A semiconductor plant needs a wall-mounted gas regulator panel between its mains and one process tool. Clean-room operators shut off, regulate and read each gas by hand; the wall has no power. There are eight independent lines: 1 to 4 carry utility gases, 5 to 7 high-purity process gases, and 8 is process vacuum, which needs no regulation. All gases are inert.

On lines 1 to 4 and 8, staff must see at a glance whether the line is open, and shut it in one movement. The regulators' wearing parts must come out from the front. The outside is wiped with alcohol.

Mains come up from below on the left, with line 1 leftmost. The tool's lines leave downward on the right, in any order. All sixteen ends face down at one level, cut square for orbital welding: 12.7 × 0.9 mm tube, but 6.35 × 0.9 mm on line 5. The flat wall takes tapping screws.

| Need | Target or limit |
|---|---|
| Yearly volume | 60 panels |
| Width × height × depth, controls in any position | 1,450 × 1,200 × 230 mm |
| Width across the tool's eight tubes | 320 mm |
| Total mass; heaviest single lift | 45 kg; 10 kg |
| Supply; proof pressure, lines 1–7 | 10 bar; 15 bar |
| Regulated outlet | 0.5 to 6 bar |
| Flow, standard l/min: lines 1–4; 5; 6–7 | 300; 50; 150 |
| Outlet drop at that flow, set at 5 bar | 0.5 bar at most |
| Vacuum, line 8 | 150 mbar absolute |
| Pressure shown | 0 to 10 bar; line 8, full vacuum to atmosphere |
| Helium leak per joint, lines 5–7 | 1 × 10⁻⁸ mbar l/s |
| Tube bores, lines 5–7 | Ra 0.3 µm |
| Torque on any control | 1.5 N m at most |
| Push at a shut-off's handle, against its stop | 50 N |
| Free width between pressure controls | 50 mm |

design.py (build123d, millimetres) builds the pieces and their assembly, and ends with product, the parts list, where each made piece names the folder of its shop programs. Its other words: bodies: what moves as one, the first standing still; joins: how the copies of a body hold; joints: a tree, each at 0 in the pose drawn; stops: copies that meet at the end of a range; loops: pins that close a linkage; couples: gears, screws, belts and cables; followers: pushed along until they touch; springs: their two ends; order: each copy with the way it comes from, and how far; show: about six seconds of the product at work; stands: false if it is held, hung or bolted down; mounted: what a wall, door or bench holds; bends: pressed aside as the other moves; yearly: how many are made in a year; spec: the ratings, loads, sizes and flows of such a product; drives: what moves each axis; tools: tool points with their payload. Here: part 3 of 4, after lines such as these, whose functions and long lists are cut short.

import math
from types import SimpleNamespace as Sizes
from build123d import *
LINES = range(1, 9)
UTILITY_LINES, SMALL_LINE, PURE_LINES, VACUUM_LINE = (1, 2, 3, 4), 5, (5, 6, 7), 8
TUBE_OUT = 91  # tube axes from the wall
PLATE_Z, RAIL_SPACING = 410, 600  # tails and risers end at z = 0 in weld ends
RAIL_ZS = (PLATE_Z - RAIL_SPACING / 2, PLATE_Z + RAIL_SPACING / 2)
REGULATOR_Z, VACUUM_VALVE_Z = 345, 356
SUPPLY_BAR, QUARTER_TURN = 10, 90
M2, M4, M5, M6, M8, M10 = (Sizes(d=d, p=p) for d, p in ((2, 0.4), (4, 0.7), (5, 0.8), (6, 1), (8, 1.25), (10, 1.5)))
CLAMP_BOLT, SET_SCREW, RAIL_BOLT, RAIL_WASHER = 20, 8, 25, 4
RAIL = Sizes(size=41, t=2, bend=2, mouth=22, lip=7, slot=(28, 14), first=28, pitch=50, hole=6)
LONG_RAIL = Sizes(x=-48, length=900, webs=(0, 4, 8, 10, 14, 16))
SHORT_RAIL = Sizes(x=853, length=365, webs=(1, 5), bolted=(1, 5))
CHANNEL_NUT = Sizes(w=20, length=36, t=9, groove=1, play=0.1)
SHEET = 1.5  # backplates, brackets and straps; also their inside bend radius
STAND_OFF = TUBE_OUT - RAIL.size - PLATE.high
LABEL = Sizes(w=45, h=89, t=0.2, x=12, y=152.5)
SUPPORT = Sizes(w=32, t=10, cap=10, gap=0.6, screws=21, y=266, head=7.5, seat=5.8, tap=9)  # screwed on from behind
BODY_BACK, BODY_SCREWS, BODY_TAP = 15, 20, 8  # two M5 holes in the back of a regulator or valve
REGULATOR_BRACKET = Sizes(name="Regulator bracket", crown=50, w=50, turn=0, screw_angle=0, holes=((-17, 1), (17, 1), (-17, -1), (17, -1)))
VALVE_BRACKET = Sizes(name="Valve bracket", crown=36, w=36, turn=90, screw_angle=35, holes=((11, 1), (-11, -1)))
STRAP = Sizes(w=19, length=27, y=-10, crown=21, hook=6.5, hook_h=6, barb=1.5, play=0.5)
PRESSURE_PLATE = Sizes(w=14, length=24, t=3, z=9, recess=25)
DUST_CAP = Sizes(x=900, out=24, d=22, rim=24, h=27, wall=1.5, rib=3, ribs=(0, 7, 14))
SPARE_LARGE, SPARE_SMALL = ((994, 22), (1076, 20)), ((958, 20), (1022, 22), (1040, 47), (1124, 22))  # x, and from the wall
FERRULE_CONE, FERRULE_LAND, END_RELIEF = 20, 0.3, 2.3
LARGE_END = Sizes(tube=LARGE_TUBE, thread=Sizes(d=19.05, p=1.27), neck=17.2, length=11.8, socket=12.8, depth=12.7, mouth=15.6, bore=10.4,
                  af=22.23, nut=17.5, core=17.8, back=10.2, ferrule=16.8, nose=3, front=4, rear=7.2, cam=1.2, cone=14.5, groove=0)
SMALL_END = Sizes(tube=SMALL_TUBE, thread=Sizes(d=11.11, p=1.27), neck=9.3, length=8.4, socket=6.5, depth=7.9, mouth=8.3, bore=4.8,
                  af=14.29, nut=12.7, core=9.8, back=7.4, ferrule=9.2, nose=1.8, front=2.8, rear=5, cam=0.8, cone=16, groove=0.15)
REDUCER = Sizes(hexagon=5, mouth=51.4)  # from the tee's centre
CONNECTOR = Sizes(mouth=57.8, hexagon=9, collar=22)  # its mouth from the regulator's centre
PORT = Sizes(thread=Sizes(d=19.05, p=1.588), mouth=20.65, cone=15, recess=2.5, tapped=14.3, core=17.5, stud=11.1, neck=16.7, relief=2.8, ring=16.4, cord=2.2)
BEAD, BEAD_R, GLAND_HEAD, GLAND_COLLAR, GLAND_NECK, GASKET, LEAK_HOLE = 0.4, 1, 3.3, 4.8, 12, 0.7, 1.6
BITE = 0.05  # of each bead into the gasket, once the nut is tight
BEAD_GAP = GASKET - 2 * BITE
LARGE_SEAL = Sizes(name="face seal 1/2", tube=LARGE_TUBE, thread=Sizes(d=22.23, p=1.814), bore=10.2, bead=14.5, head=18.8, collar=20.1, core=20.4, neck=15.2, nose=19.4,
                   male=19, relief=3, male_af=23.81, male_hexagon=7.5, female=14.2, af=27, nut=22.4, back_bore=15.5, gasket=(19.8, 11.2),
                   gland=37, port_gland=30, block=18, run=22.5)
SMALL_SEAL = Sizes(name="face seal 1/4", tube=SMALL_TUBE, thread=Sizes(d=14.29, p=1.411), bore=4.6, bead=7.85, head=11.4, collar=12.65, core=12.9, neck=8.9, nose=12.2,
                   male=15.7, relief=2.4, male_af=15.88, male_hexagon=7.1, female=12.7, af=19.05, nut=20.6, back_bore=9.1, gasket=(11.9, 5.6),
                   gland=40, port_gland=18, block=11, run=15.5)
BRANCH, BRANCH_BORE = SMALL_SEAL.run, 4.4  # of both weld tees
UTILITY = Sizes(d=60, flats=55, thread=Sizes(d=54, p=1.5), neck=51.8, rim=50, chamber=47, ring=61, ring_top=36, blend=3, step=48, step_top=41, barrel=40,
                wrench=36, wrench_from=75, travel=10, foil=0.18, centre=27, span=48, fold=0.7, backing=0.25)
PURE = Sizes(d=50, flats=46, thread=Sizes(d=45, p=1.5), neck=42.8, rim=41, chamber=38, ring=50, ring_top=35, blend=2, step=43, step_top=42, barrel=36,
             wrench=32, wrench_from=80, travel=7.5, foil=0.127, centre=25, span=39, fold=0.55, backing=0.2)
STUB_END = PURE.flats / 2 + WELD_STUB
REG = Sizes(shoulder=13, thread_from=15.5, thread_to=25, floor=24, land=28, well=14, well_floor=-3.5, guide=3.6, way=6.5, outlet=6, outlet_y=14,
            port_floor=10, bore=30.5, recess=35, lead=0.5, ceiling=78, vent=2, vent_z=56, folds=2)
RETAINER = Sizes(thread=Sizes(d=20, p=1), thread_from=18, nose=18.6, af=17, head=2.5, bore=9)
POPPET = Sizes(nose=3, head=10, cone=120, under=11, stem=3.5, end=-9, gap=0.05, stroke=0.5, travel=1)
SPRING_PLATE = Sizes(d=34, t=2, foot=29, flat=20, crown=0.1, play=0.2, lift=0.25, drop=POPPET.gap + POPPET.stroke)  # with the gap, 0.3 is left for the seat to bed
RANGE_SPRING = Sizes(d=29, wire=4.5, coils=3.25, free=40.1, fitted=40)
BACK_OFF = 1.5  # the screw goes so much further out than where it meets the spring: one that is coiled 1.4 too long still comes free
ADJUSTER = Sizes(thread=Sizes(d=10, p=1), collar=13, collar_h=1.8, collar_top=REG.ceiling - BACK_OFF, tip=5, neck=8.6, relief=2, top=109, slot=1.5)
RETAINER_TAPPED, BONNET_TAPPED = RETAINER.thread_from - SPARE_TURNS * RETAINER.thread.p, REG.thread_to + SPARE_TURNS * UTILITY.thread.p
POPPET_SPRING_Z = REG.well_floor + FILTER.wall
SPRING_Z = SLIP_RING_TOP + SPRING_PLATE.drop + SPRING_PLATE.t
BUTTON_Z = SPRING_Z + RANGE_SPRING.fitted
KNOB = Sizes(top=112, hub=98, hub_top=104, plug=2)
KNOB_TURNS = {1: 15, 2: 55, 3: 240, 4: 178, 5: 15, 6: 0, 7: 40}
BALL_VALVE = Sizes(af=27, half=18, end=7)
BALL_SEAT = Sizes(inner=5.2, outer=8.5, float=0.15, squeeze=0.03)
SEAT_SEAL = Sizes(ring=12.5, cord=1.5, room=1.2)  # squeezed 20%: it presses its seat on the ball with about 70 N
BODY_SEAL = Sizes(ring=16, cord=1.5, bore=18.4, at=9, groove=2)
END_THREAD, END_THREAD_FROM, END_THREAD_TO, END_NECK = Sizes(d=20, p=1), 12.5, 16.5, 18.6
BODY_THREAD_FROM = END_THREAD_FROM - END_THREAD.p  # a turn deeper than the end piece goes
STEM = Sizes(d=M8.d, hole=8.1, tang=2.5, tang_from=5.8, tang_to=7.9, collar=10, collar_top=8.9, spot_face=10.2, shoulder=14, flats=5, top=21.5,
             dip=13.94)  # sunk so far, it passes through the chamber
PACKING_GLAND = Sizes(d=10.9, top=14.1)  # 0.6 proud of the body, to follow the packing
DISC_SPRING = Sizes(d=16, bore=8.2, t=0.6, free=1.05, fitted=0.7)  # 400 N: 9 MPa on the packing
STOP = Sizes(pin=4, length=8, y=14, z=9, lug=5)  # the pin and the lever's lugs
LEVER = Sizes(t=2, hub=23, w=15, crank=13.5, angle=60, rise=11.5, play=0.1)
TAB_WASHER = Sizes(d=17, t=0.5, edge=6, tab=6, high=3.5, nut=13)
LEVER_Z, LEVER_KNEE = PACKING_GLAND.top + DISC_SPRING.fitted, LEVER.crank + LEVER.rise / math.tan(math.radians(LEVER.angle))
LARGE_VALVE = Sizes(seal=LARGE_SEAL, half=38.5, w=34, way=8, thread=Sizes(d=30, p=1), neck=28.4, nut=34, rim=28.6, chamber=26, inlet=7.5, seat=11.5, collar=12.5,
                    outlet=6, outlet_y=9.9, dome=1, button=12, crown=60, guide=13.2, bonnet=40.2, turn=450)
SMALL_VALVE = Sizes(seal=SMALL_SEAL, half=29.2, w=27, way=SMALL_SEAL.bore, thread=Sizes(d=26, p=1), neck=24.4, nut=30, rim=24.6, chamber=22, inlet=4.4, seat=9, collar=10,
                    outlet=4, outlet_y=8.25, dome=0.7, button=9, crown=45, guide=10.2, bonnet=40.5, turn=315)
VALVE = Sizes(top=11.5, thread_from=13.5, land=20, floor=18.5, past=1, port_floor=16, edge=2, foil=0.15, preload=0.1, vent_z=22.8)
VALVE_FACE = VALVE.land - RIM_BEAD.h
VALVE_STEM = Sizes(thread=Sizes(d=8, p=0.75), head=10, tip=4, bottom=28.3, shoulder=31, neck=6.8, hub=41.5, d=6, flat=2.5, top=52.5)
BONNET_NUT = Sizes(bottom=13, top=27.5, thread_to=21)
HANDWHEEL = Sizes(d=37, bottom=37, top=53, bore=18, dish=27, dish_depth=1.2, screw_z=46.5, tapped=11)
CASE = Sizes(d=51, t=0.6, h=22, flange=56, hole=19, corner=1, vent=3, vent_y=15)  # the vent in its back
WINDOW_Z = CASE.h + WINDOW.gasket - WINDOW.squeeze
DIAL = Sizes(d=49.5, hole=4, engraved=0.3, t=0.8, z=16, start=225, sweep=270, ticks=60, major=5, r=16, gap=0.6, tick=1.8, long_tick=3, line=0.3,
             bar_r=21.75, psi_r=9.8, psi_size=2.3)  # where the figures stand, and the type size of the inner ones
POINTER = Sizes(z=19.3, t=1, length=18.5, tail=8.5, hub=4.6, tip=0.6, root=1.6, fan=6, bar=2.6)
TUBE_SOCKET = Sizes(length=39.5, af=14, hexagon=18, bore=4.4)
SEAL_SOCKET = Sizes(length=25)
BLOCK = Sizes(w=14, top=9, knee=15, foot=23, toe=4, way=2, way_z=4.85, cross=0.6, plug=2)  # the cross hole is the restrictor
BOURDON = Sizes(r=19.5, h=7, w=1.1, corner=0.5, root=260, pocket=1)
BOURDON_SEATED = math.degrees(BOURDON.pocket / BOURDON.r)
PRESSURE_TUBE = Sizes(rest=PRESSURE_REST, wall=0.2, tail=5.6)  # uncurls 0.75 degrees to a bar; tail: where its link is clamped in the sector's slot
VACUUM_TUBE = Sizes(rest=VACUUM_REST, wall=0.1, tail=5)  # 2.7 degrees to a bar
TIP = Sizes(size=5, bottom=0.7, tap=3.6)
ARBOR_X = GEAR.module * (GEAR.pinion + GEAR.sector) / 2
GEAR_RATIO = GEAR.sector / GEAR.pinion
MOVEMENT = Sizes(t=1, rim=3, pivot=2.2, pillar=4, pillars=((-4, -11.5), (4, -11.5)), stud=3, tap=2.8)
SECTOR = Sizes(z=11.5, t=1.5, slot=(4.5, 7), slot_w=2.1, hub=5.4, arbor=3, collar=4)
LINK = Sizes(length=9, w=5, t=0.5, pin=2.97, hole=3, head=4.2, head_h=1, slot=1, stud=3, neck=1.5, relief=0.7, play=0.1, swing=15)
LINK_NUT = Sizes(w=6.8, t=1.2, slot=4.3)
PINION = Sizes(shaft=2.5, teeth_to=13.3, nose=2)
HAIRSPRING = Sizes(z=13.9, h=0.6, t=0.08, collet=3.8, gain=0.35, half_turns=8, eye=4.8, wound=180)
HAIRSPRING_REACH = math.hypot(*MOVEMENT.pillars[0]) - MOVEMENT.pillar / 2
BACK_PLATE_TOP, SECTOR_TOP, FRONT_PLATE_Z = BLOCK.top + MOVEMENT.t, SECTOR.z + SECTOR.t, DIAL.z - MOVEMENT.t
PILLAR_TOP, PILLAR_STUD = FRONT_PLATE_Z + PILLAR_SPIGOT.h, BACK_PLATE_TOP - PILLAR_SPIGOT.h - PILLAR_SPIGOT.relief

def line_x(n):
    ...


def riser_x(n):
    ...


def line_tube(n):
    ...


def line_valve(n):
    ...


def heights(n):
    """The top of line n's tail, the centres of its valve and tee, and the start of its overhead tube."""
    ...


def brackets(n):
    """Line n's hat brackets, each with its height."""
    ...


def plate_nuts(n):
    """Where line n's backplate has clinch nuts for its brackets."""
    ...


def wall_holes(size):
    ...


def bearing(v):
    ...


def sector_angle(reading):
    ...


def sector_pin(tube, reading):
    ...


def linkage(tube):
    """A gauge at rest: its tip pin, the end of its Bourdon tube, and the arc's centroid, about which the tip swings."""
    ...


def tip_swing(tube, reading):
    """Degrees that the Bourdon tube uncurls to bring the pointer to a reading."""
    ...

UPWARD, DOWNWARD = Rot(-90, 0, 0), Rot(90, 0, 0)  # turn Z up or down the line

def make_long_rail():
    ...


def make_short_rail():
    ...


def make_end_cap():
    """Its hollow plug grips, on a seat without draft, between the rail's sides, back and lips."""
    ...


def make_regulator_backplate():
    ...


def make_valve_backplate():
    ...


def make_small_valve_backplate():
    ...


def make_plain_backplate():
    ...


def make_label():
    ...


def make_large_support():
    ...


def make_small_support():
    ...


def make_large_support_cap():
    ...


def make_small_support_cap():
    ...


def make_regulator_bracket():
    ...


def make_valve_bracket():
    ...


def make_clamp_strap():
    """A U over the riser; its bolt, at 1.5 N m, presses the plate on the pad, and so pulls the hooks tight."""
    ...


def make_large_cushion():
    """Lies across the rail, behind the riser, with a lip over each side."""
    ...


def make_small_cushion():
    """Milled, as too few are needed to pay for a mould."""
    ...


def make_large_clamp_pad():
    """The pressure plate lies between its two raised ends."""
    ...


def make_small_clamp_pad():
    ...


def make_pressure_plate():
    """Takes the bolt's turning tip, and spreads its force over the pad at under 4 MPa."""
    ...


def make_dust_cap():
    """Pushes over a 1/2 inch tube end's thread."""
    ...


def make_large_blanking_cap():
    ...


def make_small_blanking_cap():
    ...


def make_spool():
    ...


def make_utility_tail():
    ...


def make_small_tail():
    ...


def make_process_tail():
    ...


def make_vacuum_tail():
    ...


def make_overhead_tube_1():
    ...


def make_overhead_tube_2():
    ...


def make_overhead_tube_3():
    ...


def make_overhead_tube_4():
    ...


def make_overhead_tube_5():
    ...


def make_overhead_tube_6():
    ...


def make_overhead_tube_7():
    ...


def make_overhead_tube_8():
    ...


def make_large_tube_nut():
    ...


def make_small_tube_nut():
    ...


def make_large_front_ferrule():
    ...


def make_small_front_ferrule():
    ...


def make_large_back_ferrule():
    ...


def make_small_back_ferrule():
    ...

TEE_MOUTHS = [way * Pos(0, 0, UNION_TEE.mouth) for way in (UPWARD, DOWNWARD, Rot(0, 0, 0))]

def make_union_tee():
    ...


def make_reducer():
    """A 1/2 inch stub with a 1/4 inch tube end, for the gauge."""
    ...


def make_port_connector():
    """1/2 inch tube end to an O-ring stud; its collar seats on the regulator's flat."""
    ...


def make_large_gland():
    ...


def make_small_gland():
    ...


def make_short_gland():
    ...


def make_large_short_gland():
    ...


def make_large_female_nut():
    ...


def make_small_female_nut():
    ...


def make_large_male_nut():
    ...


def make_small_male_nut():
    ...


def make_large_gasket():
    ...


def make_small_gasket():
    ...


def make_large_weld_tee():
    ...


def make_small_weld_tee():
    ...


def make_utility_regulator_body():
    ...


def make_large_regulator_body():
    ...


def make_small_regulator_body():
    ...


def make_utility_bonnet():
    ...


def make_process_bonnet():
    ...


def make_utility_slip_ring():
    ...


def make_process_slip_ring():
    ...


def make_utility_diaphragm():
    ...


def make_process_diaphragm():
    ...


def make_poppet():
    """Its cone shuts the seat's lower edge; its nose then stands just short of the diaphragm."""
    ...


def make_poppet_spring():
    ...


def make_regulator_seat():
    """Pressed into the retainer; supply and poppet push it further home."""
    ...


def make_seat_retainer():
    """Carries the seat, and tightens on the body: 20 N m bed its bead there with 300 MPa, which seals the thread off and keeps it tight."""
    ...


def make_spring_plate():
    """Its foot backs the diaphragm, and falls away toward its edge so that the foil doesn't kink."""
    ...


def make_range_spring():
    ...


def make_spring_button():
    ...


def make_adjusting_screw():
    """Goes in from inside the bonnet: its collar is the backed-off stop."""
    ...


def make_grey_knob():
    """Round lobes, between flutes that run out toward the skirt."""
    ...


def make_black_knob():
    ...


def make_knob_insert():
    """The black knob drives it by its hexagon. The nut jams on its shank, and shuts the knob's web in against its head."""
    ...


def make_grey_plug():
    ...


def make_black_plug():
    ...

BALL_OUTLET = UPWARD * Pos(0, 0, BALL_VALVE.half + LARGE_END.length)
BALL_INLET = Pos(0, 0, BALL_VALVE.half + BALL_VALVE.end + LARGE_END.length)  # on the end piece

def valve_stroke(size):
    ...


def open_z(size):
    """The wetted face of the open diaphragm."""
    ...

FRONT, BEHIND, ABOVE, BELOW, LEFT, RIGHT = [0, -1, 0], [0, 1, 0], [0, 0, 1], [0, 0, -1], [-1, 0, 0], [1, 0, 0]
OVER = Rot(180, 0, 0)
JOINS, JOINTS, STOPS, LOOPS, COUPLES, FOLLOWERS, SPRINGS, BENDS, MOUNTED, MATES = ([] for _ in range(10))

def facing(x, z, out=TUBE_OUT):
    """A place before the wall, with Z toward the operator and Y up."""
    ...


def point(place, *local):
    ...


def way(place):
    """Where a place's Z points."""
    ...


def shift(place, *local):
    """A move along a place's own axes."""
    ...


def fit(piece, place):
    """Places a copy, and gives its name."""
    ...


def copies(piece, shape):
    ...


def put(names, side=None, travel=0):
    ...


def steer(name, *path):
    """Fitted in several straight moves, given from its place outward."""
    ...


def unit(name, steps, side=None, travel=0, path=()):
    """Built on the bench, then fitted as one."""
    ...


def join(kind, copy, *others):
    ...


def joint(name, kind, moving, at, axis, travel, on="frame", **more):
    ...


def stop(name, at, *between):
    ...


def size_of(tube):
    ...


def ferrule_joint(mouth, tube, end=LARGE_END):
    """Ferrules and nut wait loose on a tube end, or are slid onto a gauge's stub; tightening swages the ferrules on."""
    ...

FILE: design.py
def welded_gland(tip, seal, gender, host, long=False):
    """A gland takes its nut, and is then orbital-welded to a stub or tube."""
    size = size_of(seal.tube)
    piece = fit(f"{size} gland" if long else "Large short gland" if seal is LARGE_SEAL else "Short gland", tip)
    nut = fit(f"{size} {gender} nut", tip)
    join("weld", piece, host)
    if "tail" in host:
        MATES.append([nut, f"{seal.name} {gender}", point(tip, 0, 0, -BEAD), way(tip)])
    return unit(f"{piece} with its nut", [put(piece), put(nut, way(tip * OVER), 60)], way(tip), 20)


def gasket(tip, seal):
    """Laid on the bead, inside a female nut."""
    return put(fit(f"{size_of(seal.tube)} gasket", tip * Pos(0, 0, -BITE)), way(tip), 20)


def regulator(n, at):
    """Gives the body and the steps. The knob is drawn where its screw meets the spring, and the poppet shut."""
    grey = n in UTILITY_LINES
    kind, family = (UTILITY, "Utility") if grey else (PURE, "Process")
    body = fit(f"{family if grey else size_of(line_tube(n))} regulator body", at)
    basket, poppet, seat, retainer = (fit(piece, at) for piece in ("Inlet filter", "Poppet", "Regulator seat", "Seat retainer"))
    closer = fit("Poppet spring", at * Pos(0, 0, POPPET_SPRING_Z))
    diaphragm, on_foil = fit(f"{family} diaphragm", at * Pos(0, 0, REG.land)), at * Pos(0, 0, kind.foil)
    slip, bonnet = fit(f"{family} slip ring", on_foil), fit(f"{family} bonnet", on_foil)
    plate, spring = (fit(piece, on_foil * Pos(0, 0, SPRING_Z)) for piece in ("Spring plate", "Range spring"))
    button = fit("Spring button", on_foil * Pos(0, 0, BUTTON_Z))
    turned = on_foil * Rot(0, 0, KNOB_TURNS[n])
    screw, nut = fit("Adjusting screw", turned), fit("Knob nut", turned * Pos(0, 0, KNOB.hub_top))
    knob = hub = fit("Grey knob" if grey else "Black knob", turned)
    plug = fit("Grey plug" if grey else "White plug" if n == SMALL_LINE else "Black plug", turned)
    join("press", seat, retainer)
    join("press", plug, knob)
    knob_steps = [put(knob, FRONT, 50)]
    if not grey:
        hub = fit("Knob insert", turned)
        join("press", hub, knob)
        knob_steps = unit(f"knob {n}", [put(knob), put(hub, BEHIND, 25)], FRONT, 30)

    centre = point(at, 0, 0, 0)
    out, full = (360 * end / ADJUSTER.thread.p for end in (-BACK_OFF, kind.travel))
    joint(f"knob {n}", "screw", sorted({screw, nut, knob, hub, plug}), centre, BEHIND, (out, full), pitch=ADJUSTER.thread.p, holds_by=[screw, bonnet])
    stop(f"knob {n}", out, screw, bonnet)
    stop(f"knob {n}", full, hub, bonnet)
    # The spring pushes the button out as far as its free length; from there on the screw leaves it, and the spring lies unloaded on its spigots
    joint(f"button {n}", "slide", [button], centre, BEHIND, (round(RANGE_SPRING.fitted - RANGE_SPRING.free, 2), kind.travel))
    FOLLOWERS.append({"joint": f"button {n}", "between": [button, screw], "toward": -1})
    joint(f"poppet {n}", "slide", [poppet], centre, BEHIND, (0, POPPET.travel))
    FOLLOWERS.append({"joint": f"poppet {n}", "between": [poppet, plate], "toward": -1})  # with the diaphragm between them
    stop(f"poppet {n}", 0, poppet, seat)
    stop(f"poppet {n}", POPPET.travel, poppet, body)
    joint(f"diaphragm {n}", "slide", [plate], centre, BEHIND, (-SPRING_PLATE.lift, SPRING_PLATE.drop), holds_by="load", after={f"knob {n}": full})
    stop(f"diaphragm {n}", -SPRING_PLATE.lift, plate, bonnet)
    stop(f"diaphragm {n}", SPRING_PLATE.drop, plate, slip)
    BENDS.append([diaphragm, plate])
    SPRINGS.append({"copy": spring, "from": [f"diaphragm {n}", point(on_foil, 0, 0, SPRING_Z)], "to": [f"button {n}", point(on_foil, 0, 0, BUTTON_Z)]})
    SPRINGS.append({"copy": closer, "from": ["frame", point(at, 0, 0, POPPET_SPRING_Z)], "to": [f"poppet {n}", point(at, 0, 0, POPPET.under)]})
    return body, [put(body), *[put(copy, FRONT, 45) for copy in (basket, closer, poppet)], *unit(f"seat {n}", [put(retainer), put(seat, BEHIND, 10)], FRONT, 45),
                  *[put(copy, FRONT, 10) for copy in (diaphragm, slip, plate, spring, button)],
                  *unit(f"bonnet {n}", [put(bonnet), put(screw, BEHIND, 100)], FRONT, 70), *knob_steps, put(nut, FRONT, 15), put(plug, FRONT, 10)]


def ball_seat(at):
    seat, seal = fit("Ball seat", at), fit("Seat seal", at * Pos(0, 0, BALL_SEAT.outer - SEAT_SEAL.room / 2))
    return unit(f"{seat} with its seal", [put(seat), put(seal, way(at), 5)], BELOW, 35)


def ball_valve(n, at, tail, spool):
    """Drawn shut; the lever swings down to open."""
    below = at * DOWNWARD
    body, ball, stem, thrust, packing, follower = (fit(piece, at) for piece in ("Ball valve body", "Ball", "Ball stem", "Thrust washer", "Stem packing", "Packing gland"))
    end, seal = fit("Ball valve end", below), fit("Body seal", below * Pos(0, 0, BODY_SEAL.at + BODY_SEAL.groove / 2))
    pin, spring = fit("Stop pin", at * Pos(0, STOP.y, STOP.z)), fit("Disc spring", at * Pos(0, 0, PACKING_GLAND.top))
    lever, grip = fit("Lever", at * Pos(0, 0, LEVER_Z)), fit("Lever grip", at * Pos(0, 0, LEVER_Z + LEVER.t / 2 + LEVER.rise))
    washer, nut = (fit(piece, at * Pos(0, 0, LEVER_Z + LEVER.t + z)) for piece, z in (("Tab washer", 0), ("Lever nut", TAB_WASHER.t)))
    join("press", pin, body)
    join("overmould", grip, lever)
    joint(f"valve {n}", "hinge", [stem, ball, spring, lever, grip, washer, nut], point(at, 0, 0, 0), FRONT, (0, QUARTER_TURN), holds_by=[packing, stem])
    stop(f"valve {n}", 0, lever, pin)
    stop(f"valve {n}", QUARTER_TURN, lever, pin)
    return [put(body), *ball_seat(at * UPWARD), *unit(f"stem {n}", [put(stem), put(thrust, FRONT, 15)], path=[shift(at, 0, 0, -STEM.dip), shift(at, 0, -35)]),
            put(ball, BELOW, 35), *ball_seat(below),
            *unit(f"{end} with its seal", [put(end), put(seal, ABOVE, 5)], BELOW, 35), *[put(copy, FRONT, 25) for copy in (packing, follower, spring, pin)],
            *unit(f"lever {n}", [put(lever), put(grip, LEFT, 70)], FRONT, 15), put(washer, FRONT, 15), put(nut, FRONT, 15),
            *ferrule_joint(at * BALL_OUTLET, spool), *ferrule_joint(below * BALL_INLET, tail)]


def valve_piece(size, name):
    return name if size is SMALL_VALVE else f"Large {name.lower()}"


def diaphragm_valve(n, at):
    """Gives the body and the steps. Drawn open; it shuts clockwise."""
    size, body = line_valve(n), fit(f"{size_of(line_tube(n))} valve body", at)
    seat, button, bonnet, nut = (fit(valve_piece(size, piece), at) for piece in ("Valve seat", "Valve button", "Valve bonnet", "Bonnet nut"))
    stem, diaphragm = fit("Valve stem", at), fit(valve_piece(size, "Valve diaphragm"), at * Pos(0, 0, VALVE.land))
    wheel = fit("Black handwheel" if n == SMALL_LINE else "Blue handwheel", at)
    screw = fit("Set screw", at * Pos(0, 0, HANDWHEEL.screw_z) * DOWNWARD * Pos(0, 0, VALVE_STEM.flat + SET_SCREW))
    join("press", seat, body)
    join("stake", body, seat)
    centre = point(at, 0, 0, 0)
    joint(f"valve {n}", "screw", [stem, wheel, screw], centre, BEHIND, (0, size.turn), pitch=VALVE_STEM.thread.p, holds_by=[stem, bonnet])
    stop(f"valve {n}", 0, stem, bonnet)
    joint(f"valve button {n}", "slide", [button], centre, BEHIND, (0, valve_stroke(size)))
    stop(f"valve button {n}", valve_stroke(size), button, seat)  # with the diaphragm between them
    FOLLOWERS.append({"joint": f"valve button {n}", "between": [button, stem], "toward": -1})
    SPRINGS.append({"copy": diaphragm, "from": ["frame", point(at, size.chamber / 2, 0, VALVE.land + VALVE.foil)],
                    "to": [f"valve button {n}", point(at, 0, 0, open_z(size) + VALVE.foil)]})
    return body, [put(body), put(seat, FRONT, 10), put(diaphragm, FRONT, 10),
                  *unit(f"valve top {n}", [put(bonnet), put(stem, BEHIND, 40), put(button, BEHIND, 10)], FRONT, 10),
                  put(nut, FRONT, 45), put(wheel, FRONT, 20), put(screw, BELOW, 20)]


def gauge(n, at, socket):
    """Drawn at zero. The uncurling tube lifts the sector's tail, which turns the pointer clockwise."""
    vacuum = n == VACUUM_LINE
    size = VACUUM_TUBE if vacuum else PRESSURE_TUBE
    rest = size.rest
    still, tail, swing = linkage(size), sector_pin(size, rest), sector_angle(rest)
    carrier, case, bezel = (fit(piece, at) for piece in ("Gauge block", "Gauge case", "Bezel"))
    plug = fit("Block plug", at * Pos(0, -BLOCK.foot, BLOCK.way_z) * UPWARD)
    tube = fit("Vacuum Bourdon tube" if vacuum else "Bourdon tube", at * Pos(0, 0, BLOCK.way_z) * Rot(0, 0, still.end - BOURDON_SEATED))
    tip = fit("Bourdon tip", at * Pos(still.pin) * Rot(0, 0, still.end))
    back, front = (fit("Movement plate", at * Pos(0, 0, z)) for z in (BLOCK.top, FRONT_PLATE_Z))
    pillars = [fit("Pillar", at * Pos(*place)) for place in MOVEMENT.pillars]
    arbor, sector = fit("Sector arbor", at * Pos(ARBOR_X, 0)), fit("Sector", at * Pos(ARBOR_X, 0, SECTOR.z) * Rot(0, 0, 180 + swing))
    pinion = fit("Pinion", at * Rot(0, 0, -GEAR_RATIO * swing))
    spiral = at * Pos(0, 0, HAIRSPRING.z) * Rot(0, 0, bearing(Vector(MOVEMENT.pillars[0])))
    hairspring = fit("Hairspring", spiral)
    link = fit("Link", at * Pos(tail.X, tail.Y, SECTOR_TOP + LINK.play) * Rot(0, 0, bearing(still.pin - tail)))
    tip_pin, tail_pin = (fit("Link pin", at * Pos(pin.X, pin.Y, SECTOR_TOP)) for pin in (still.pin, tail))
    nut = fit("Link nut", at * Pos(tail.X, tail.Y, SECTOR.z - LINK_NUT.t) * Rot(0, 0, swing))
    dial = fit("Vacuum dial" if vacuum else "Dial", at * Pos(0, 0, DIAL.z))
    screws = [fit("Dial screw", at * Pos(*place, DIAL.z + DIAL.t)) for place in MOVEMENT.pillars]
    hand = fit("Vacuum pointer" if vacuum else "Pointer", at * Pos(0, 0, POINTER.z) * Rot(0, 0, DIAL.start - rest))
    seal, window = fit("Window gasket", at * Pos(0, 0, CASE.h)), fit("Window", at * Pos(0, 0, WINDOW_Z))
    join("weld", carrier, socket, plug, tube)  # laser welds
    join("weld", tip, tube)
    join("weld", case, socket)
    join("press", arbor, sector)
    join("press", pinion, hand)
    join("crimp", bezel, case)

    centre, ends = point(at, 0, 0, SECTOR.z), (0, DIAL.sweep)
    joint(f"bourdon {n}", "hinge", [tip, tip_pin], point(at, still.pivot.X, still.pivot.Y, BLOCK.way_z), FRONT,
          [tip_swing(size, reading) for reading in ends], flexes=tube, holds_by="load")
    joint(f"link {n}", "hinge", [link], point(at, still.pin.X, still.pin.Y, SECTOR.z), FRONT, (-LINK.swing, LINK.swing), on=f"bourdon {n}")
    joint(f"sector {n}", "hinge", [arbor, sector, tail_pin, nut], point(at, ARBOR_X, 0, SECTOR.z), FRONT, [(reading - rest) / GEAR_RATIO for reading in ends])
    joint(f"pointer {n}", "hinge", [pinion, hand], centre, BEHIND, [reading - rest for reading in ends])
    root, end = (point(at * Rot(0, 0, angle), BOURDON.r, 0, BLOCK.way_z) for angle in (BOURDON.root, still.end))
    SPRINGS.append({"copy": tube, "from": ["frame", root], "to": [f"bourdon {n}", end]})
    SPRINGS.append({"copy": hairspring, "from": ["frame", point(spiral, HAIRSPRING_REACH, 0, HAIRSPRING.h / 2)],
                    "to": [f"pointer {n}", point(spiral, PINION.shaft / 2, 0, HAIRSPRING.h / 2)]})
    LOOPS.append({"between": [f"link {n}", f"sector {n}"], "at": point(at, tail.X, tail.Y, SECTOR.z), "axis": FRONT})
    COUPLES.append({"follows": f"pointer {n}", "drive": f"sector {n}", "ratio": GEAR_RATIO, "between": [pinion, sector]})
    onto_tube, into_block = ([shift(at * Rot(0, 0, angle), 0, -2 * BOURDON.pocket), shift(at, 0, 0, 15)] for angle in (still.end, BOURDON.root))
    return [put(carrier), put(plug, BELOW, 5), put(socket, BEHIND, 5),
            *unit(f"element {n}", [put(tube), steer(tip, *onto_tube)], path=into_block),
            put(case, BEHIND, 70), put(back, FRONT, 20), put(pillars, FRONT, 20),
            *unit(f"sector {n}", [put(arbor), *[put(copy, FRONT, 10) for copy in (sector, link, tail_pin)], put(nut, BEHIND, 10)], FRONT, 20),
            *unit(f"pinion {n}", [put(pinion), put(hairspring, FRONT, 10)], FRONT, 20),
            *[put(names, FRONT, 15) for names in (tip_pin, front, dial, screws, hand, seal, window, bezel)]]


def ferrule_run(n, overhead):
    """Lines 1 to 4 and 8: tail, ball valve, regulator (except on line 8), and tee with gauge."""
    x, z = line_x(n), heights(n)
    tail = fit("Vacuum tail" if n == VACUUM_LINE else "Utility tail", Pos(x, -TUBE_OUT, 0))
    spools = [fit("Spool", Pos(x, -TUBE_OUT, start)) for start in z.spools]
    steps = [*unit(f"valve {n}", ball_valve(n, facing(x, z.valve), tail, spools[0])), put(tail, BELOW, 30), put(spools[0], ABOVE, 30)]
    if n != VACUUM_LINE:
        at = facing(x, REGULATOR_Z)
        body, bench = regulator(n, at)
        for side, spool in zip((DOWNWARD, UPWARD), spools):
            mouth = at * side * Pos(0, 0, CONNECTOR.mouth)
            seal, connector = fit("Port seal", at * side * Pos(0, 0, (UTILITY.flats - PORT.cord) / 2)), fit("Port connector", mouth)
            bench += [*unit(f"{connector} with its seal", [put(connector), put(seal, way(mouth * OVER), 15)], way(mouth), 20), *ferrule_joint(mouth, spool)]
        steps += [*unit(f"regulator {n}", bench, ABOVE, 30), put(spools[1], ABOVE, 30)]
    at = facing(x, z.tee)
    mouth, case = at * Pos(0, 0, REDUCER.mouth), at * Pos(0, 0, REDUCER.mouth - SMALL_END.depth + TUBE_SOCKET.length)
    tee, reducer, socket = fit("Union tee", at), fit("Reducer", mouth), fit("Stub socket", case)
    bench = [put(tee)]
    for end, tube in zip(TEE_MOUTHS, (overhead, spools[-1], reducer)):
        bench += ferrule_joint(at * end, tube)
    bench.append(put(reducer, FRONT, 30))
    return tail, steps + unit(f"tee {n}", bench, ABOVE, 30) + unit(f"gauge {n}", gauge(n, case, socket) + ferrule_joint(mouth, socket, SMALL_END), FRONT, 25)


def face_seal_run(n):
    """Lines 5 to 7: tail, diaphragm valve, regulator, and tee with gauge."""
    x, z, valve = line_x(n), heights(n), line_valve(n)
    seal, at = valve.seal, facing(x, REGULATOR_Z)
    body, (first, *inside) = regulator(n, at)
    tips = [at * side * Pos(0, 0, STUB_END + seal.port_gland) for side in (DOWNWARD, UPWARD)]
    welds = [step for tip in tips for step in welded_gland(tip, seal, "female", body)]
    steps = unit(f"regulator {n}", [first, *welds, *inside]) + [gasket(tip, seal) for tip in tips]
    valve_copy, bench = diaphragm_valve(n, facing(x, z.valve))
    steps += unit(f"valve {n}", bench, BELOW, 20)
    tail, tip = fit("Small tail" if n == SMALL_LINE else "Process tail", Pos(x, -TUBE_OUT, 0)), Pos(x, -TUBE_OUT, z.tail + seal.port_gland)
    steps += unit(f"tail {n}", [put(tail), *welded_gland(tip, seal, "female", tail), gasket(tip, seal)], BELOW, 20)
    at = facing(x, z.tee)
    tee, branch = fit(f"{size_of(seal.tube)} weld tee", at), at * Pos(0, 0, BRANCH + SMALL_SEAL.gland)
    bench = [put(tee)]
    for side in (DOWNWARD, UPWARD):
        bench += welded_gland(at * side * Pos(0, 0, seal.run + seal.gland), seal, "male", tee, long=True)
    bench += welded_gland(branch, SMALL_SEAL, "female", tee, long=True)
    case = branch * Pos(0, 0, BEAD_GAP + SEAL_SOCKET.length)
    steps += [*unit(f"tee {n}", bench, ABOVE, 20), gasket(branch, SMALL_SEAL)]
    socket = fit("Face seal socket", case)
    MATES.extend([[valve_copy, f"{seal.name} male", point(facing(x, z.valve), 0, -valve.half), BELOW],
                  [socket, f"{SMALL_SEAL.name} male", point(branch, 0, 0, BEAD_GAP), BEHIND]])
    return tail, steps + unit(f"gauge {n}", gauge(n, case, socket), FRONT, 20)


def bolted(x, kind, sheet, travel):
    """Bolts a sheet to the lips of both wall rails at x, with 10 N m, under heavy washers that span the mouth.

    Gives the channel nuts, and the steps that follow them."""
    nuts = [fit("Channel nut", facing(x, z, RAIL.size - RAIL.lip + CHANNEL_NUT.groove)) for z in RAIL_ZS]
    washers = [fit("Rail washer", facing(x, z, RAIL.size + sheet)) for z in RAIL_ZS]
    bolts = [fit(f"{kind} bolt", facing(x, z, RAIL.size + sheet + RAIL_WASHER)) for z in RAIL_ZS]
    return nuts, [put(washers, *travel), put(bolts, FRONT, 30)]


def stick(n):
    """Gives the steps that hang line n on the rails, and those that pipe it up."""
    x, size = line_x(n), size_of(line_tube(n))
    overhead = fit(f"Overhead tube {n}", Pos(x, -TUBE_OUT, 0))
    tail, run = face_seal_run(n) if n in PURE_LINES else ferrule_run(n, overhead)
    if n in (UTILITY_LINES[-1], SMALL_LINE):  # one weld end of each kind and size
        MATES.extend([tube, f"tube {line_tube(n).d}", [at, -TUBE_OUT, 0], BELOW] for tube, at in ((tail, x), (overhead, riser_x(n))))
    for bracket, z in brackets(n):
        at = facing(x, z)
        screws = [fit("Body screw", at * Rot(0, 0, bracket.screw_angle + a) * Pos(BODY_SCREWS / 2, 0, -BODY_BACK - SHEET) * OVER) for a in (0, 180)]
        run += [put(fit(bracket.name, at * Rot(0, 0, bracket.turn)), BEHIND, 10), put(screws, BEHIND, 30)]

    face = facing(x, PLATE_Z, TUBE_OUT - STAND_OFF)
    plate = fit("Small valve backplate" if n == SMALL_LINE else ("Plain backplate", "Regulator backplate", "Valve backplate")[len(brackets(n))], face)
    label = fit("Label", face * Pos(LABEL.x, LABEL.y))
    nuts = [fit("Plate nut", face * hole * Pos(0, 0, -SHEET) * OVER) for hole in plate_nuts(n)]
    screws = [fit("Bracket screw", face * hole * Pos(0, 0, SHEET)) for hole in plate_nuts(n)]
    join("glue", label, plate)
    for nut in nuts:
        join("press", nut, plate)
    clinching, screwing = ([put(nuts, BEHIND, 15)], [put(screws, FRONT, 10)]) if nuts else ([], [])
    bench, capping = [put(plate), *clinching, put(label, FRONT, 5)], {tail: [], overhead: []}
    held = [(overhead, 1)] if n == SMALL_LINE else [] if n in PURE_LINES else [(overhead, 1), (tail, -1)]
    for tube, side in held:
        at = facing(x, PLATE_Z + side * SUPPORT.y)
        support, cap = fit(f"{size} support", at), fit(f"{size} support cap", at)
        sides = [at * Pos(k * SUPPORT.screws / 2, 0) for k in (-1, 1)]
        bench += [put(support, FRONT, 10), put([fit("Bracket screw", s * Pos(0, 0, -STAND_OFF - SHEET) * OVER) for s in sides], BEHIND, 25)]
        capping[tube] = [put(cap, FRONT, 15), put([fit("Cap screw", s * Pos(0, 0, SUPPORT.seat)) for s in sides], FRONT, 20)]
        join("clamp", cap, tube)
    bench += [*unit(f"run {n}", run, FRONT, 30), *screwing, *capping[tail]]

    channel_nuts, bolting = bolted(x, "Plate", SHEET, (FRONT, 10))
    hanging = [put(channel_nuts, LEFT, x - LONG_RAIL.x + CHANNEL_NUT.w), *unit(f"stick {n}", bench, FRONT, 30), *bolting]
    lowered = shift(face, 0, 25), shift(face, 0, 0, 130)
    piping = [steer(overhead, *lowered)]
    if n in PURE_LINES:
        seal = SMALL_SEAL if n == SMALL_LINE else LARGE_SEAL
        tip = Pos(x, -TUBE_OUT, heights(n).overhead - seal.port_gland) * OVER
        piping = unit(f"overhead {n}", [put(overhead), *welded_gland(tip, seal, "female", overhead), gasket(tip, seal)], path=lowered)
    return hanging, piping + capping[overhead]


def riser_clamps(n):
    """Gives the steps before and after the riser is laid in its two cushions."""
    size, before, after = size_of(line_tube(n)), [], []
    for at in (facing(riser_x(n), z) for z in RAIL_ZS):
        middle = at * Pos(0, STRAP.y)
        strap, nut = fit("Clamp strap", at), fit("Strap nut", middle * Pos(0, 0, STRAP.crown - SHEET) * OVER)
        pad, plate = fit(f"{size} clamp pad", middle), fit("Pressure plate", middle * Pos(0, 0, PRESSURE_PLATE.z))
        bolt = fit("Clamp bolt", middle * Pos(0, 0, PRESSURE_PLATE.z + PRESSURE_PLATE.t + CLAMP_BOLT))
        join("press", nut, strap)
        before.append(put(fit(f"{size} cushion", at), FRONT, 20))
        hooking = shift(at, 0, 0, -STRAP.barb - STRAP.play / 2), shift(at, 0, STRAP.hook), shift(at, 0, 0, 45)
        after += [put(pad, FRONT, 15), put(plate, FRONT, 15), *unit(f"{strap} with its nut", [put(strap), put(nut, BEHIND, 45)], path=hooking), put(bolt, FRONT, 20)]
    return before, after


def wall_rails(piece, size):
    rails = [fit(piece, facing(size.x, z, 0)) for z in RAIL_ZS]
    screws = [fit("Wall screw", facing(size.x + x, z, RAIL.t)) for z in RAIL_ZS for x in wall_holes(size)]
    MOUNTED.extend(rails + screws)
    return rails, [put(rails, FRONT, 50), put(screws, FRONT, 70)]


def end_caps(rails, x, out, side):
    caps = [fit("End cap", Location(Plane((x, -out - RAIL.size / 2, z), x_dir=(0, 0, -side[0]), z_dir=side))) for z in RAIL_ZS]
    for cap, host in zip(caps, rails):
        join("press", cap, host)
    return put(caps, side, 15)


def spares(rear, front):
    """The caps that came off the ports stand on the lower rails."""
    top = RAIL_ZS[0] + RAIL.size / 2
    standing = [("Dust cap", DUST_CAP.x, DUST_CAP.out), *[("Large blanking cap", *at) for at in SPARE_LARGE], *[("Small blanking cap", *at) for at in SPARE_SMALL]]
    names = [fit(piece, Pos(x, -out, top)) for piece, x, out in standing]
    for name, (_, _, out) in zip(names, standing):
        join("rests", name, rear if out < RAIL.size else front)
    return put(names, ABOVE, 30)

def panel():
    """Places every copy, and gives the order of assembly."""
    sticks = [stick(n) for n in LINES]
    clamps = [riser_clamps(n) for n in LINES]
    rear, order = wall_rails("Short rail", SHORT_RAIL)
    front = [fit("Short rail", facing(SHORT_RAIL.x, z, RAIL.size)) for z in RAIL_ZS]
    order.append(put(front, FRONT, 20))
    for slot in SHORT_RAIL.bolted:
        nuts, bolting = bolted(SHORT_RAIL.x + RAIL.first + slot * RAIL.pitch, "Rail", RAIL.t, (RIGHT, SHORT_RAIL.length))
        order += [put(nuts, RIGHT, SHORT_RAIL.length), *bolting]
    long_rails, fixing = wall_rails("Long rail", LONG_RAIL)
    order += [*fixing, end_caps(front, SHORT_RAIL.x, RAIL.size, LEFT)]
    for (hanging, piping), (before, after) in zip(reversed(sticks), reversed(clamps)):  # the innermost line first
        order += hanging + before + piping + after
    right = SHORT_RAIL.x + SHORT_RAIL.length
    return order + [end_caps(long_rails, LONG_RAIL.x, 0, LEFT), end_caps(rear, right, 0, RIGHT), end_caps(front, right, RAIL.size, RIGHT),
                    spares(rear[0], front[0])]


ORDER = panel()


# ---------------------------------------------------------------- list of pieces
def threaded(outside, size, z0, z1, at=Pos(0, 0, 0)):
    return {"male": outside, "d": size.d, "pitch": size.p, "from": point(at, 0, 0, z0), "to": point(at, 0, 0, z1)}


def male(*where):
    return threaded(True, *where)


def female(*where):
    return threaded(False, *where)


def end_thread(end, at=Pos(0, 0, 0)):
    return male(end.thread, 0, END_RELIEF - end.length, at)


def seal_thread(seal, at=Pos(0, 0, 0)):
    return male(seal.thread, -GLAND_COLLAR, seal.relief - seal.male, at)


def back_threads(bracket):
    return [female(M5, -BODY_BACK, BODY_TAP - BODY_BACK, Rot(0, 0, bracket.screw_angle + a) * Pos(BODY_SCREWS / 2, 0)) for a in (0, 180)]


def regulator_threads(kind):
    return [male(kind.thread, REG.thread_to, REG.thread_from), female(RETAINER.thread, REG.floor, RETAINER_TAPPED), *back_threads(REGULATOR_BRACKET)]


def bonnet_threads(kind):
    return [female(kind.thread, REG.shoulder + 1, BONNET_TAPPED), female(ADJUSTER.thread, KNOB.hub - kind.travel, REG.ceiling)]


def valve_threads(valve):
    return [male(valve.thread, VALVE_FACE, VALVE.thread_from), *[seal_thread(valve.seal, side * Pos(0, 0, valve.half)) for side in (UPWARD, DOWNWARD)],
            *back_threads(VALVE_BRACKET)]


def made(name, material, finish, *threads, folder=None, **more):
    piece = {"folder": folder or name.lower().replace(" ", "_"), "material": material, "finish": finish, **more}
    return name, {**piece, "threads": list(threads)} if threads else piece


def bought(name, article, **more):
    return name, {"bought": article, "finish": "stainless steel", **more}


WETTED, STAINLESS = ("stainless steel 316L", "stainless steel"), ("stainless steel 304", "stainless steel")
FITTING, MIRROR = ("stainless steel 316", "stainless steel"), ("stainless steel 304", "polished stainless steel")
ALUMINIUM, BRASS, BRASS_SHEET = ("aluminium 6061-T6", "aluminium"), ("brass C360", "brass"), ("brass C260", "brass")
PTFE, PCTFE, PEEK, GREEN = ("PTFE", "white plastic"), ("PCTFE", "white plastic"), ("PEEK", "#b8a98c plastic"), ("PP", "#12997f plastic")
SPRING_FOIL, HARD_TUBE, FKM = ("stainless spring steel 301", "stainless steel"), ("stainless steel 316L hard-drawn", "stainless steel"), "rubber FKM"
PURE_TUBE = ("stainless steel 316L electropolished tube", "stainless steel")  # its bore is polished to Ra 0.25 at the mill, while it is straight
HARD_NUT = "stainless steel 17-4PH hardened"  # clinch nuts of the precipitation-hardened kind that is sold for stainless sheet
SUPPORT_THREADS = [female(M4, mouth, floor, Pos(k * SUPPORT.screws / 2, 0))
                   for k in (-1, 1) for mouth, floor in ((-SUPPORT.gap / 2, -SUPPORT.tap), (-STAND_OFF, SUPPORT.tap - STAND_OFF))]
WHEEL_THREAD = female(M4, HANDWHEEL.tapped, VALVE_STEM.d / 2, Pos(0, 0, HANDWHEEL.screw_z) * DOWNWARD)
PIECES = dict([
    made("Long rail", *STAINLESS),
    made("Short rail", *STAINLESS),
    made("End cap", "PP", "white plastic"),
    made("Regulator backplate", *MIRROR),
    made("Valve backplate", *MIRROR),
    made("Small valve backplate", *MIRROR),
    made("Plain backplate", *MIRROR),
    made("Label", "PET", "white plastic"),
    made("Large support", *ALUMINIUM, *SUPPORT_THREADS),
    made("Small support", *ALUMINIUM, *SUPPORT_THREADS),
    made("Large support cap", *ALUMINIUM),
    made("Small support cap", *ALUMINIUM),
    made("Regulator bracket", *STAINLESS),
    made("Valve bracket", *STAINLESS),
    made("Clamp strap", *STAINLESS),
    made("Large cushion", *GREEN),
    made("Small cushion", *GREEN),
    made("Large clamp pad", *GREEN),
    made("Small clamp pad", *GREEN),
    made("Pressure plate", *STAINLESS),
    made("Dust cap", "LDPE", "#ff8fc4 plastic"),
    made("Large blanking cap", *FITTING, female(LARGE_SEAL.thread, 0, LARGE_SEAL.female - 2 * LARGE_SEAL.thread.p)),
    made("Small blanking cap", *FITTING, female(SMALL_SEAL.thread, 0, SMALL_SEAL.female - 2 * SMALL_SEAL.thread.p)),
    *[made(f"Overhead tube {n}", *(PURE_TUBE if n in PURE_LINES else WETTED)) for n in LINES],
    made("Spool", *WETTED),
    made("Utility tail", *WETTED),
    made("Small tail", *PURE_TUBE),
    made("Process tail", *PURE_TUBE),
    made("Vacuum tail", *WETTED),
    made("Large tube nut", *FITTING, female(LARGE_END.thread, LARGE_END.back - LARGE_END.nut, LARGE_END.front)),
    made("Small tube nut", *FITTING, female(SMALL_END.thread, SMALL_END.back - SMALL_END.nut, SMALL_END.front)),
    made("Large front ferrule", *FITTING, set=True),
    made("Small front ferrule", *FITTING, set=True),
    made("Large back ferrule", *FITTING, set=True),
    made("Small back ferrule", *FITTING, set=True),
    made("Union tee", *WETTED, *[end_thread(LARGE_END, mouth) for mouth in TEE_MOUTHS]),
    made("Reducer", *WETTED, end_thread(SMALL_END)),
    made("Port connector", *WETTED, end_thread(LARGE_END), male(PORT.thread, -PORT.stud, -PORT.relief, Pos(0, 0, UTILITY.flats / 2 - CONNECTOR.mouth))),
    made("Large gland", *WETTED),
    made("Small gland", *WETTED),
    made("Short gland", *WETTED),
    made("Large short gland", *WETTED),
    made("Large female nut", *FITTING, female(LARGE_SEAL.thread, LARGE_SEAL.female, GLAND_HEAD)),
    made("Small female nut", *FITTING, female(SMALL_SEAL.thread, SMALL_SEAL.female, GLAND_HEAD)),
    made("Large male nut", *FITTING, seal_thread(LARGE_SEAL)),
    made("Small male nut", *FITTING, seal_thread(SMALL_SEAL)),
    made("Large gasket", *WETTED),
    made("Small gasket", *WETTED),
    made("Large weld tee", *WETTED),
    made("Small weld tee", *WETTED),
    made("Utility regulator body", *WETTED, *regulator_threads(UTILITY),
         *[female(PORT.thread, -PORT.recess, -PORT.tapped, side * Pos(0, 0, UTILITY.flats / 2)) for side in (UPWARD, DOWNWARD)]),
    made("Large regulator body", *WETTED, *regulator_threads(PURE)),
    made("Small regulator body", *WETTED, *regulator_threads(PURE)),
    made("Utility bonnet", *MIRROR, *bonnet_threads(UTILITY)),
    made("Process bonnet", *MIRROR, *bonnet_threads(PURE)),
    made("Utility slip ring", *STAINLESS),
    made("Process slip ring", *STAINLESS),
    made("Utility diaphragm", *SPRING_FOIL, flexible=True),
    made("Process diaphragm", *SPRING_FOIL, flexible=True),
    made("Poppet", *WETTED),
    made("Poppet spring", *STAINLESS),
    made("Regulator seat", *PCTFE),
    made("Seat retainer", *WETTED, male(RETAINER.thread, RETAINER.thread_from, REG.floor)),
    made("Spring plate", *STAINLESS),
    made("Range spring", "spring steel", "blackened steel"),
    made("Spring button", *STAINLESS),
    made("Adjusting screw", *BRASS, male(ADJUSTER.thread, ADJUSTER.top, ADJUSTER.collar_top + ADJUSTER.relief)),
    made("Grey knob", "aluminium 6061-T6", "#b3afa6 paint", female(ADJUSTER.thread, KNOB.hub, KNOB.hub_top)),
    made("Black knob", "acetal (POM)", "black plastic"),
    made("Knob insert", *BRASS, female(ADJUSTER.thread, KNOB.hub, KNOB.hub_top)),
    made("Grey plug", "acetal (POM)", "#cfd3da plastic"),
    made("Black plug", "acetal (POM)", "black plastic"),
    made("White plug", "acetal (POM)", "white plastic", folder="black_plug"),
    made("Ball valve body", *WETTED, end_thread(LARGE_END, BALL_OUTLET), female(END_THREAD, BALL_VALVE.half, BODY_THREAD_FROM, DOWNWARD)),
    made("Ball valve end", *WETTED, end_thread(LARGE_END, BALL_INLET), male(END_THREAD, END_THREAD_FROM, END_THREAD_TO)),
    made("Ball", *WETTED),
    made("Ball seat", *PTFE),
    made("Ball stem", *WETTED, male(M8, STEM.top, LEVER_Z)),
    made("Thrust washer", *PEEK),
    made("Stem packing", *PTFE),
    made("Packing gland", *FITTING),
    made("Lever", *STAINLESS),
    made("Lever grip", "PVC", "#1232b4 plastic"),
    made("Tab washer", *STAINLESS, set=True),
    made("Large valve body", *WETTED, *valve_threads(LARGE_VALVE), set=True),
    made("Small valve body", *WETTED, *valve_threads(SMALL_VALVE), set=True),
    *[piece for size in (SMALL_VALVE, LARGE_VALVE) for piece in (
        made(valve_piece(size, "Valve seat"), *PCTFE),
        made(valve_piece(size, "Valve diaphragm"), *SPRING_FOIL, flexible=True),
        made(valve_piece(size, "Valve button"), *PEEK),
        made(valve_piece(size, "Valve bonnet"), *STAINLESS, female(VALVE_STEM.thread, size.bonnet, VALVE_STEM.shoulder)),
        made(valve_piece(size, "Bonnet nut"), *FITTING, female(size.thread, BONNET_NUT.bottom, BONNET_NUT.thread_to)))],
    made("Valve stem", "bronze CuAl10", "stainless steel", male(VALVE_STEM.thread, VALVE_STEM.hub, VALVE_STEM.shoulder + 2 * VALVE_STEM.thread.p)),
    made("Blue handwheel", "aluminium 6061-T6", "#1459b8 paint", WHEEL_THREAD, folder="handwheel"),
    made("Black handwheel", "aluminium 6061-T6", "black paint", WHEEL_THREAD, folder="handwheel"),
    made("Stub socket", *WETTED),
    made("Face seal socket", *WETTED, seal_thread(SMALL_SEAL, Pos(0, 0, -SEAL_SOCKET.length) * OVER)),
    made("Gauge block", *WETTED, *[female(M2, BLOCK.top, BLOCK.top - MOVEMENT.stud - 1, Pos(*place)) for place in MOVEMENT.pillars]),
    made("Block plug", *WETTED),
    made("Bourdon tube", *HARD_TUBE, flexible=True),
    made("Vacuum Bourdon tube", *HARD_TUBE, flexible=True),
    made("Bourdon tip", *WETTED, female(M2, SECTOR_TOP, SECTOR_TOP - TIP.tap)),
    made("Link", *BRASS_SHEET),
    made("Link pin", *STAINLESS, male(M2, -LINK.stud, -LINK.relief)),
    made("Link nut", *BRASS_SHEET, female(M2, LINK_NUT.t, 0)),
    made("Sector", *BRASS_SHEET),
    made("Sector arbor", *STAINLESS),
    made("Pinion", *STAINLESS),
    made("Movement plate", *BRASS_SHEET),
    made("Pillar", *BRASS, male(M2, BLOCK.top - MOVEMENT.stud, PILLAR_STUD), female(M2, PILLAR_TOP, FRONT_PLATE_Z - MOVEMENT.tap)),
    made("Dial", "aluminium 5052-H32", "white paint"),
    made("Vacuum dial", "aluminium 5052-H32", "white paint"),
    made("Pointer", "aluminium 5052-H32", "black paint"),
    made("Vacuum pointer", "aluminium 5052-H32", "black paint"),
    made("Gauge case", *STAINLESS),
    made("Window gasket", "rubber EPDM", "grey rubber"),
    made("Window", "PC", "clear"),
    made("Bezel", *STAINLESS, set=True),
    bought("Inlet filter", "filter basket 14 x 13.5, sintered 316L mesh, 10 micron", material="stainless steel 316L", grams=3),
    bought("Hairspring", f"gauge hairspring with collet and eye, 9 x 0.6, wound up {HAIRSPRING.wound} degrees", material="phosphor bronze", finish="brass", grams=0.09,
           flexible=True),
    bought("Channel nut", "strut channel nut M10, A2", material="stainless steel 304", grams=36, threads=[female(M10, 0, -CHANNEL_NUT.t)]),
    bought("Body seal", f"ORING {BODY_SEAL.ring}x{BODY_SEAL.cord}", material=FKM, finish="black rubber"),
    bought("Seat seal", f"ORING {SEAT_SEAL.ring}x{SEAT_SEAL.cord}", material=FKM, finish="black rubber"),
    bought("Port seal", f"ORING {PORT.ring}x{PORT.cord}", material=FKM, finish="black rubber"),
    bought("Wall screw", "TAPPING 5.5x25"),
    bought("Rail bolt", f"ISO4762 M10x{RAIL_BOLT}"),
    bought("Plate bolt", f"ISO4017 M10x{RAIL_BOLT}"),
    bought("Rail washer", "heavy washer DIN 7349 for M10, A2", material="stainless steel 304", grams=13),
    bought("Clamp bolt", f"ISO4017 M6x{CLAMP_BOLT}"),
    bought("Strap nut", "CLINCH M6", material=HARD_NUT),
    bought("Plate nut", "CLINCH M4", material=HARD_NUT),
    bought("Bracket screw", "ISO7045 M4x8"),
    bought("Cap screw", "ISO4762 M4x12"),
    bought("Body screw", "ISO4762 M5x8"),
    bought("Knob nut", "ISO4035 M10x1"),
    bought("Disc spring", f"disc spring DIN 2093 {DISC_SPRING.d} x {DISC_SPRING.bore} x {DISC_SPRING.t}, free height {DISC_SPRING.free}, stainless",
           material="stainless steel 304", grams=0.7),
    bought("Lever nut", "ISO4035 M8"),
    bought("Stop pin", f"ISO2338 {STOP.pin}x{STOP.length}"),
    bought("Set screw", f"ISO4026 M4x{SET_SCREW}"),
    bought("Dial screw", "ISO7045 M2x4"),
])

if __name__ == "__main__":
    assembly = Compound(children=[
        *copies("Long rail", make_long_rail()),  # Long rail
        *copies("Short rail", make_short_rail()),  # Short rail
        *copies("End cap", make_end_cap()),  # End cap
        *copies("Regulator backplate", make_regulator_backplate()),  # Regulator backplate
        *copies("Valve backplate", make_valve_backplate()),  # Valve backplate
        *copies("Small valve backplate", make_small_valve_backplate()),  # Small valve backplate
        *copies("Plain backplate", make_plain_backplate()),  # Plain backplate
        *copies("Label", make_label()),  # Label
        *copies("Large support", make_large_support()),  # Large support
        *copies("Small support", make_small_support()),  # Small support
        *copies("Large support cap", make_large_support_cap()),  # Large support cap
        *copies("Small support cap", make_small_support_cap()),  # Small support cap
        *copies("Regulator bracket", make_regulator_bracket()),  # Regulator bracket
        *copies("Valve bracket", make_valve_bracket()),  # Valve bracket
        *copies("Clamp strap", make_clamp_strap()),  # Clamp strap
        *copies("Large cushion", make_large_cushion()),  # Large cushion
        *copies("Small cushion", make_small_cushion()),  # Small cushion
        *copies("Large clamp pad", make_large_clamp_pad()),  # Large clamp pad
        *copies("Small clamp pad", make_small_clamp_pad()),  # Small clamp pad
        *copies("Pressure plate", make_pressure_plate()),  # Pressure plate
        *copies("Dust cap", make_dust_cap()),  # Dust cap
        *copies("Large blanking cap", make_large_blanking_cap()),  # Large blanking cap
        *copies("Small blanking cap", make_small_blanking_cap()),  # Small blanking cap
        *copies("Overhead tube 1", make_overhead_tube_1()),  # Overhead tube 1
        *copies("Overhead tube 2", make_overhead_tube_2()),  # Overhead tube 2
        *copies("Overhead tube 3", make_overhead_tube_3()),  # Overhead tube 3
        *copies("Overhead tube 4", make_overhead_tube_4()),  # Overhead tube 4
        *copies("Overhead tube 5", make_overhead_tube_5()),  # Overhead tube 5
        *copies("Overhead tube 6", make_overhead_tube_6()),  # Overhead tube 6
        *copies("Overhead tube 7", make_overhead_tube_7()),  # Overhead tube 7
        *copies("Overhead tube 8", make_overhead_tube_8()),  # Overhead tube 8
        *copies("Spool", make_spool()),  # Spool
        *copies("Utility tail", make_utility_tail()),  # Utility tail
        *copies("Small tail", make_small_tail()),  # Small tail
        *copies("Process tail", make_process_tail()),  # Process tail
        *copies("Vacuum tail", make_vacuum_tail()),  # Vacuum tail
        *copies("Large tube nut", make_large_tube_nut()),  # Large tube nut
        *copies("Small tube nut", make_small_tube_nut()),  # Small tube nut
        *copies("Large front ferrule", make_large_front_ferrule()),  # Large front ferrule
        *copies("Small front ferrule", make_small_front_ferrule()),  # Small front ferrule
        *copies("Large back ferrule", make_large_back_ferrule()),  # Large back ferrule
        *copies("Small back ferrule", make_small_back_ferrule()),  # Small back ferrule
        *copies("Union tee", make_union_tee()),  # Union tee
        *copies("Reducer", make_reducer()),  # Reducer
        *copies("Port connector", make_port_connector()),  # Port connector
        *copies("Large gland", make_large_gland()),  # Large gland
        *copies("Small gland", make_small_gland()),  # Small gland
        *copies("Short gland", make_short_gland()),  # Short gland
        *copies("Large short gland", make_large_short_gland()),  # Large short gland
        *copies("Large female nut", make_large_female_nut()),  # Large female nut
        *copies("Small female nut", make_small_female_nut()),  # Small female nut
        *copies("Large male nut", make_large_male_nut()),  # Large male nut
        *copies("Small male nut", make_small_male_nut()),  # Small male nut
        *copies("Large gasket", make_large_gasket()),  # Large gasket
        *copies("Small gasket", make_small_gasket()),  # Small gasket
        *copies("Large weld tee", make_large_weld_tee()),  # Large weld tee
        *copies("Small weld tee", make_small_weld_tee()),  # Small weld tee
        *copies("Utility regulator body", make_utility_regulator_body()),  # Utility regulator body
        *copies("Large regulator body", make_large_regulator_body()),  # Large regulator body
        *copies("Small regulator body", make_small_regulator_body()),  # Small regulator body
        *copies("Utility bonnet", make_utility_bonnet()),  # Utility bonnet
        *copies("Process bonnet", make_process_bonnet()),  # Process bonnet
        *copies("Utility slip ring", make_utility_slip_ring()),  # Utility slip ring
        *copies("Process slip ring", make_process_slip_ring()),  # Process slip ring
        *copies("Utility diaphragm", make_utility_diaphragm()),  # Utility diaphragm
        *copies("Process diaphragm", make_process_diaphragm()),  # Process diaphragm
        *copies("Poppet", make_poppet()),  # Poppet
        *copies("Poppet spring", make_poppet_spring()),  # Poppet spring
        *copies("Regulator seat", make_regulator_seat()),  # Regulator seat
        *copies("Seat retainer", make_seat_retainer()),  # Seat retainer
        *copies("Spring plate", make_spring_plate()),  # Spring plate
        *copies("Range spring", make_range_spring()),  # Range spring
        *copies("Spring button", make_spring_button()),  # Spring button
        *copies("Adjusting screw", make_adjusting_screw()),  # Adjusting screw
        *copies("Grey knob", make_grey_knob()),  # Grey knob
        *copies("Black knob", make_black_knob()),  # Black knob
        *copies("Knob insert", make_knob_insert()),  # Knob insert
        *copies("Grey plug", make_grey_plug()),  # Grey plug
        *copies("Black plug", make_black_plug()),  # Black plug
        *copies("White plug", make_black_plug()),  # White plug
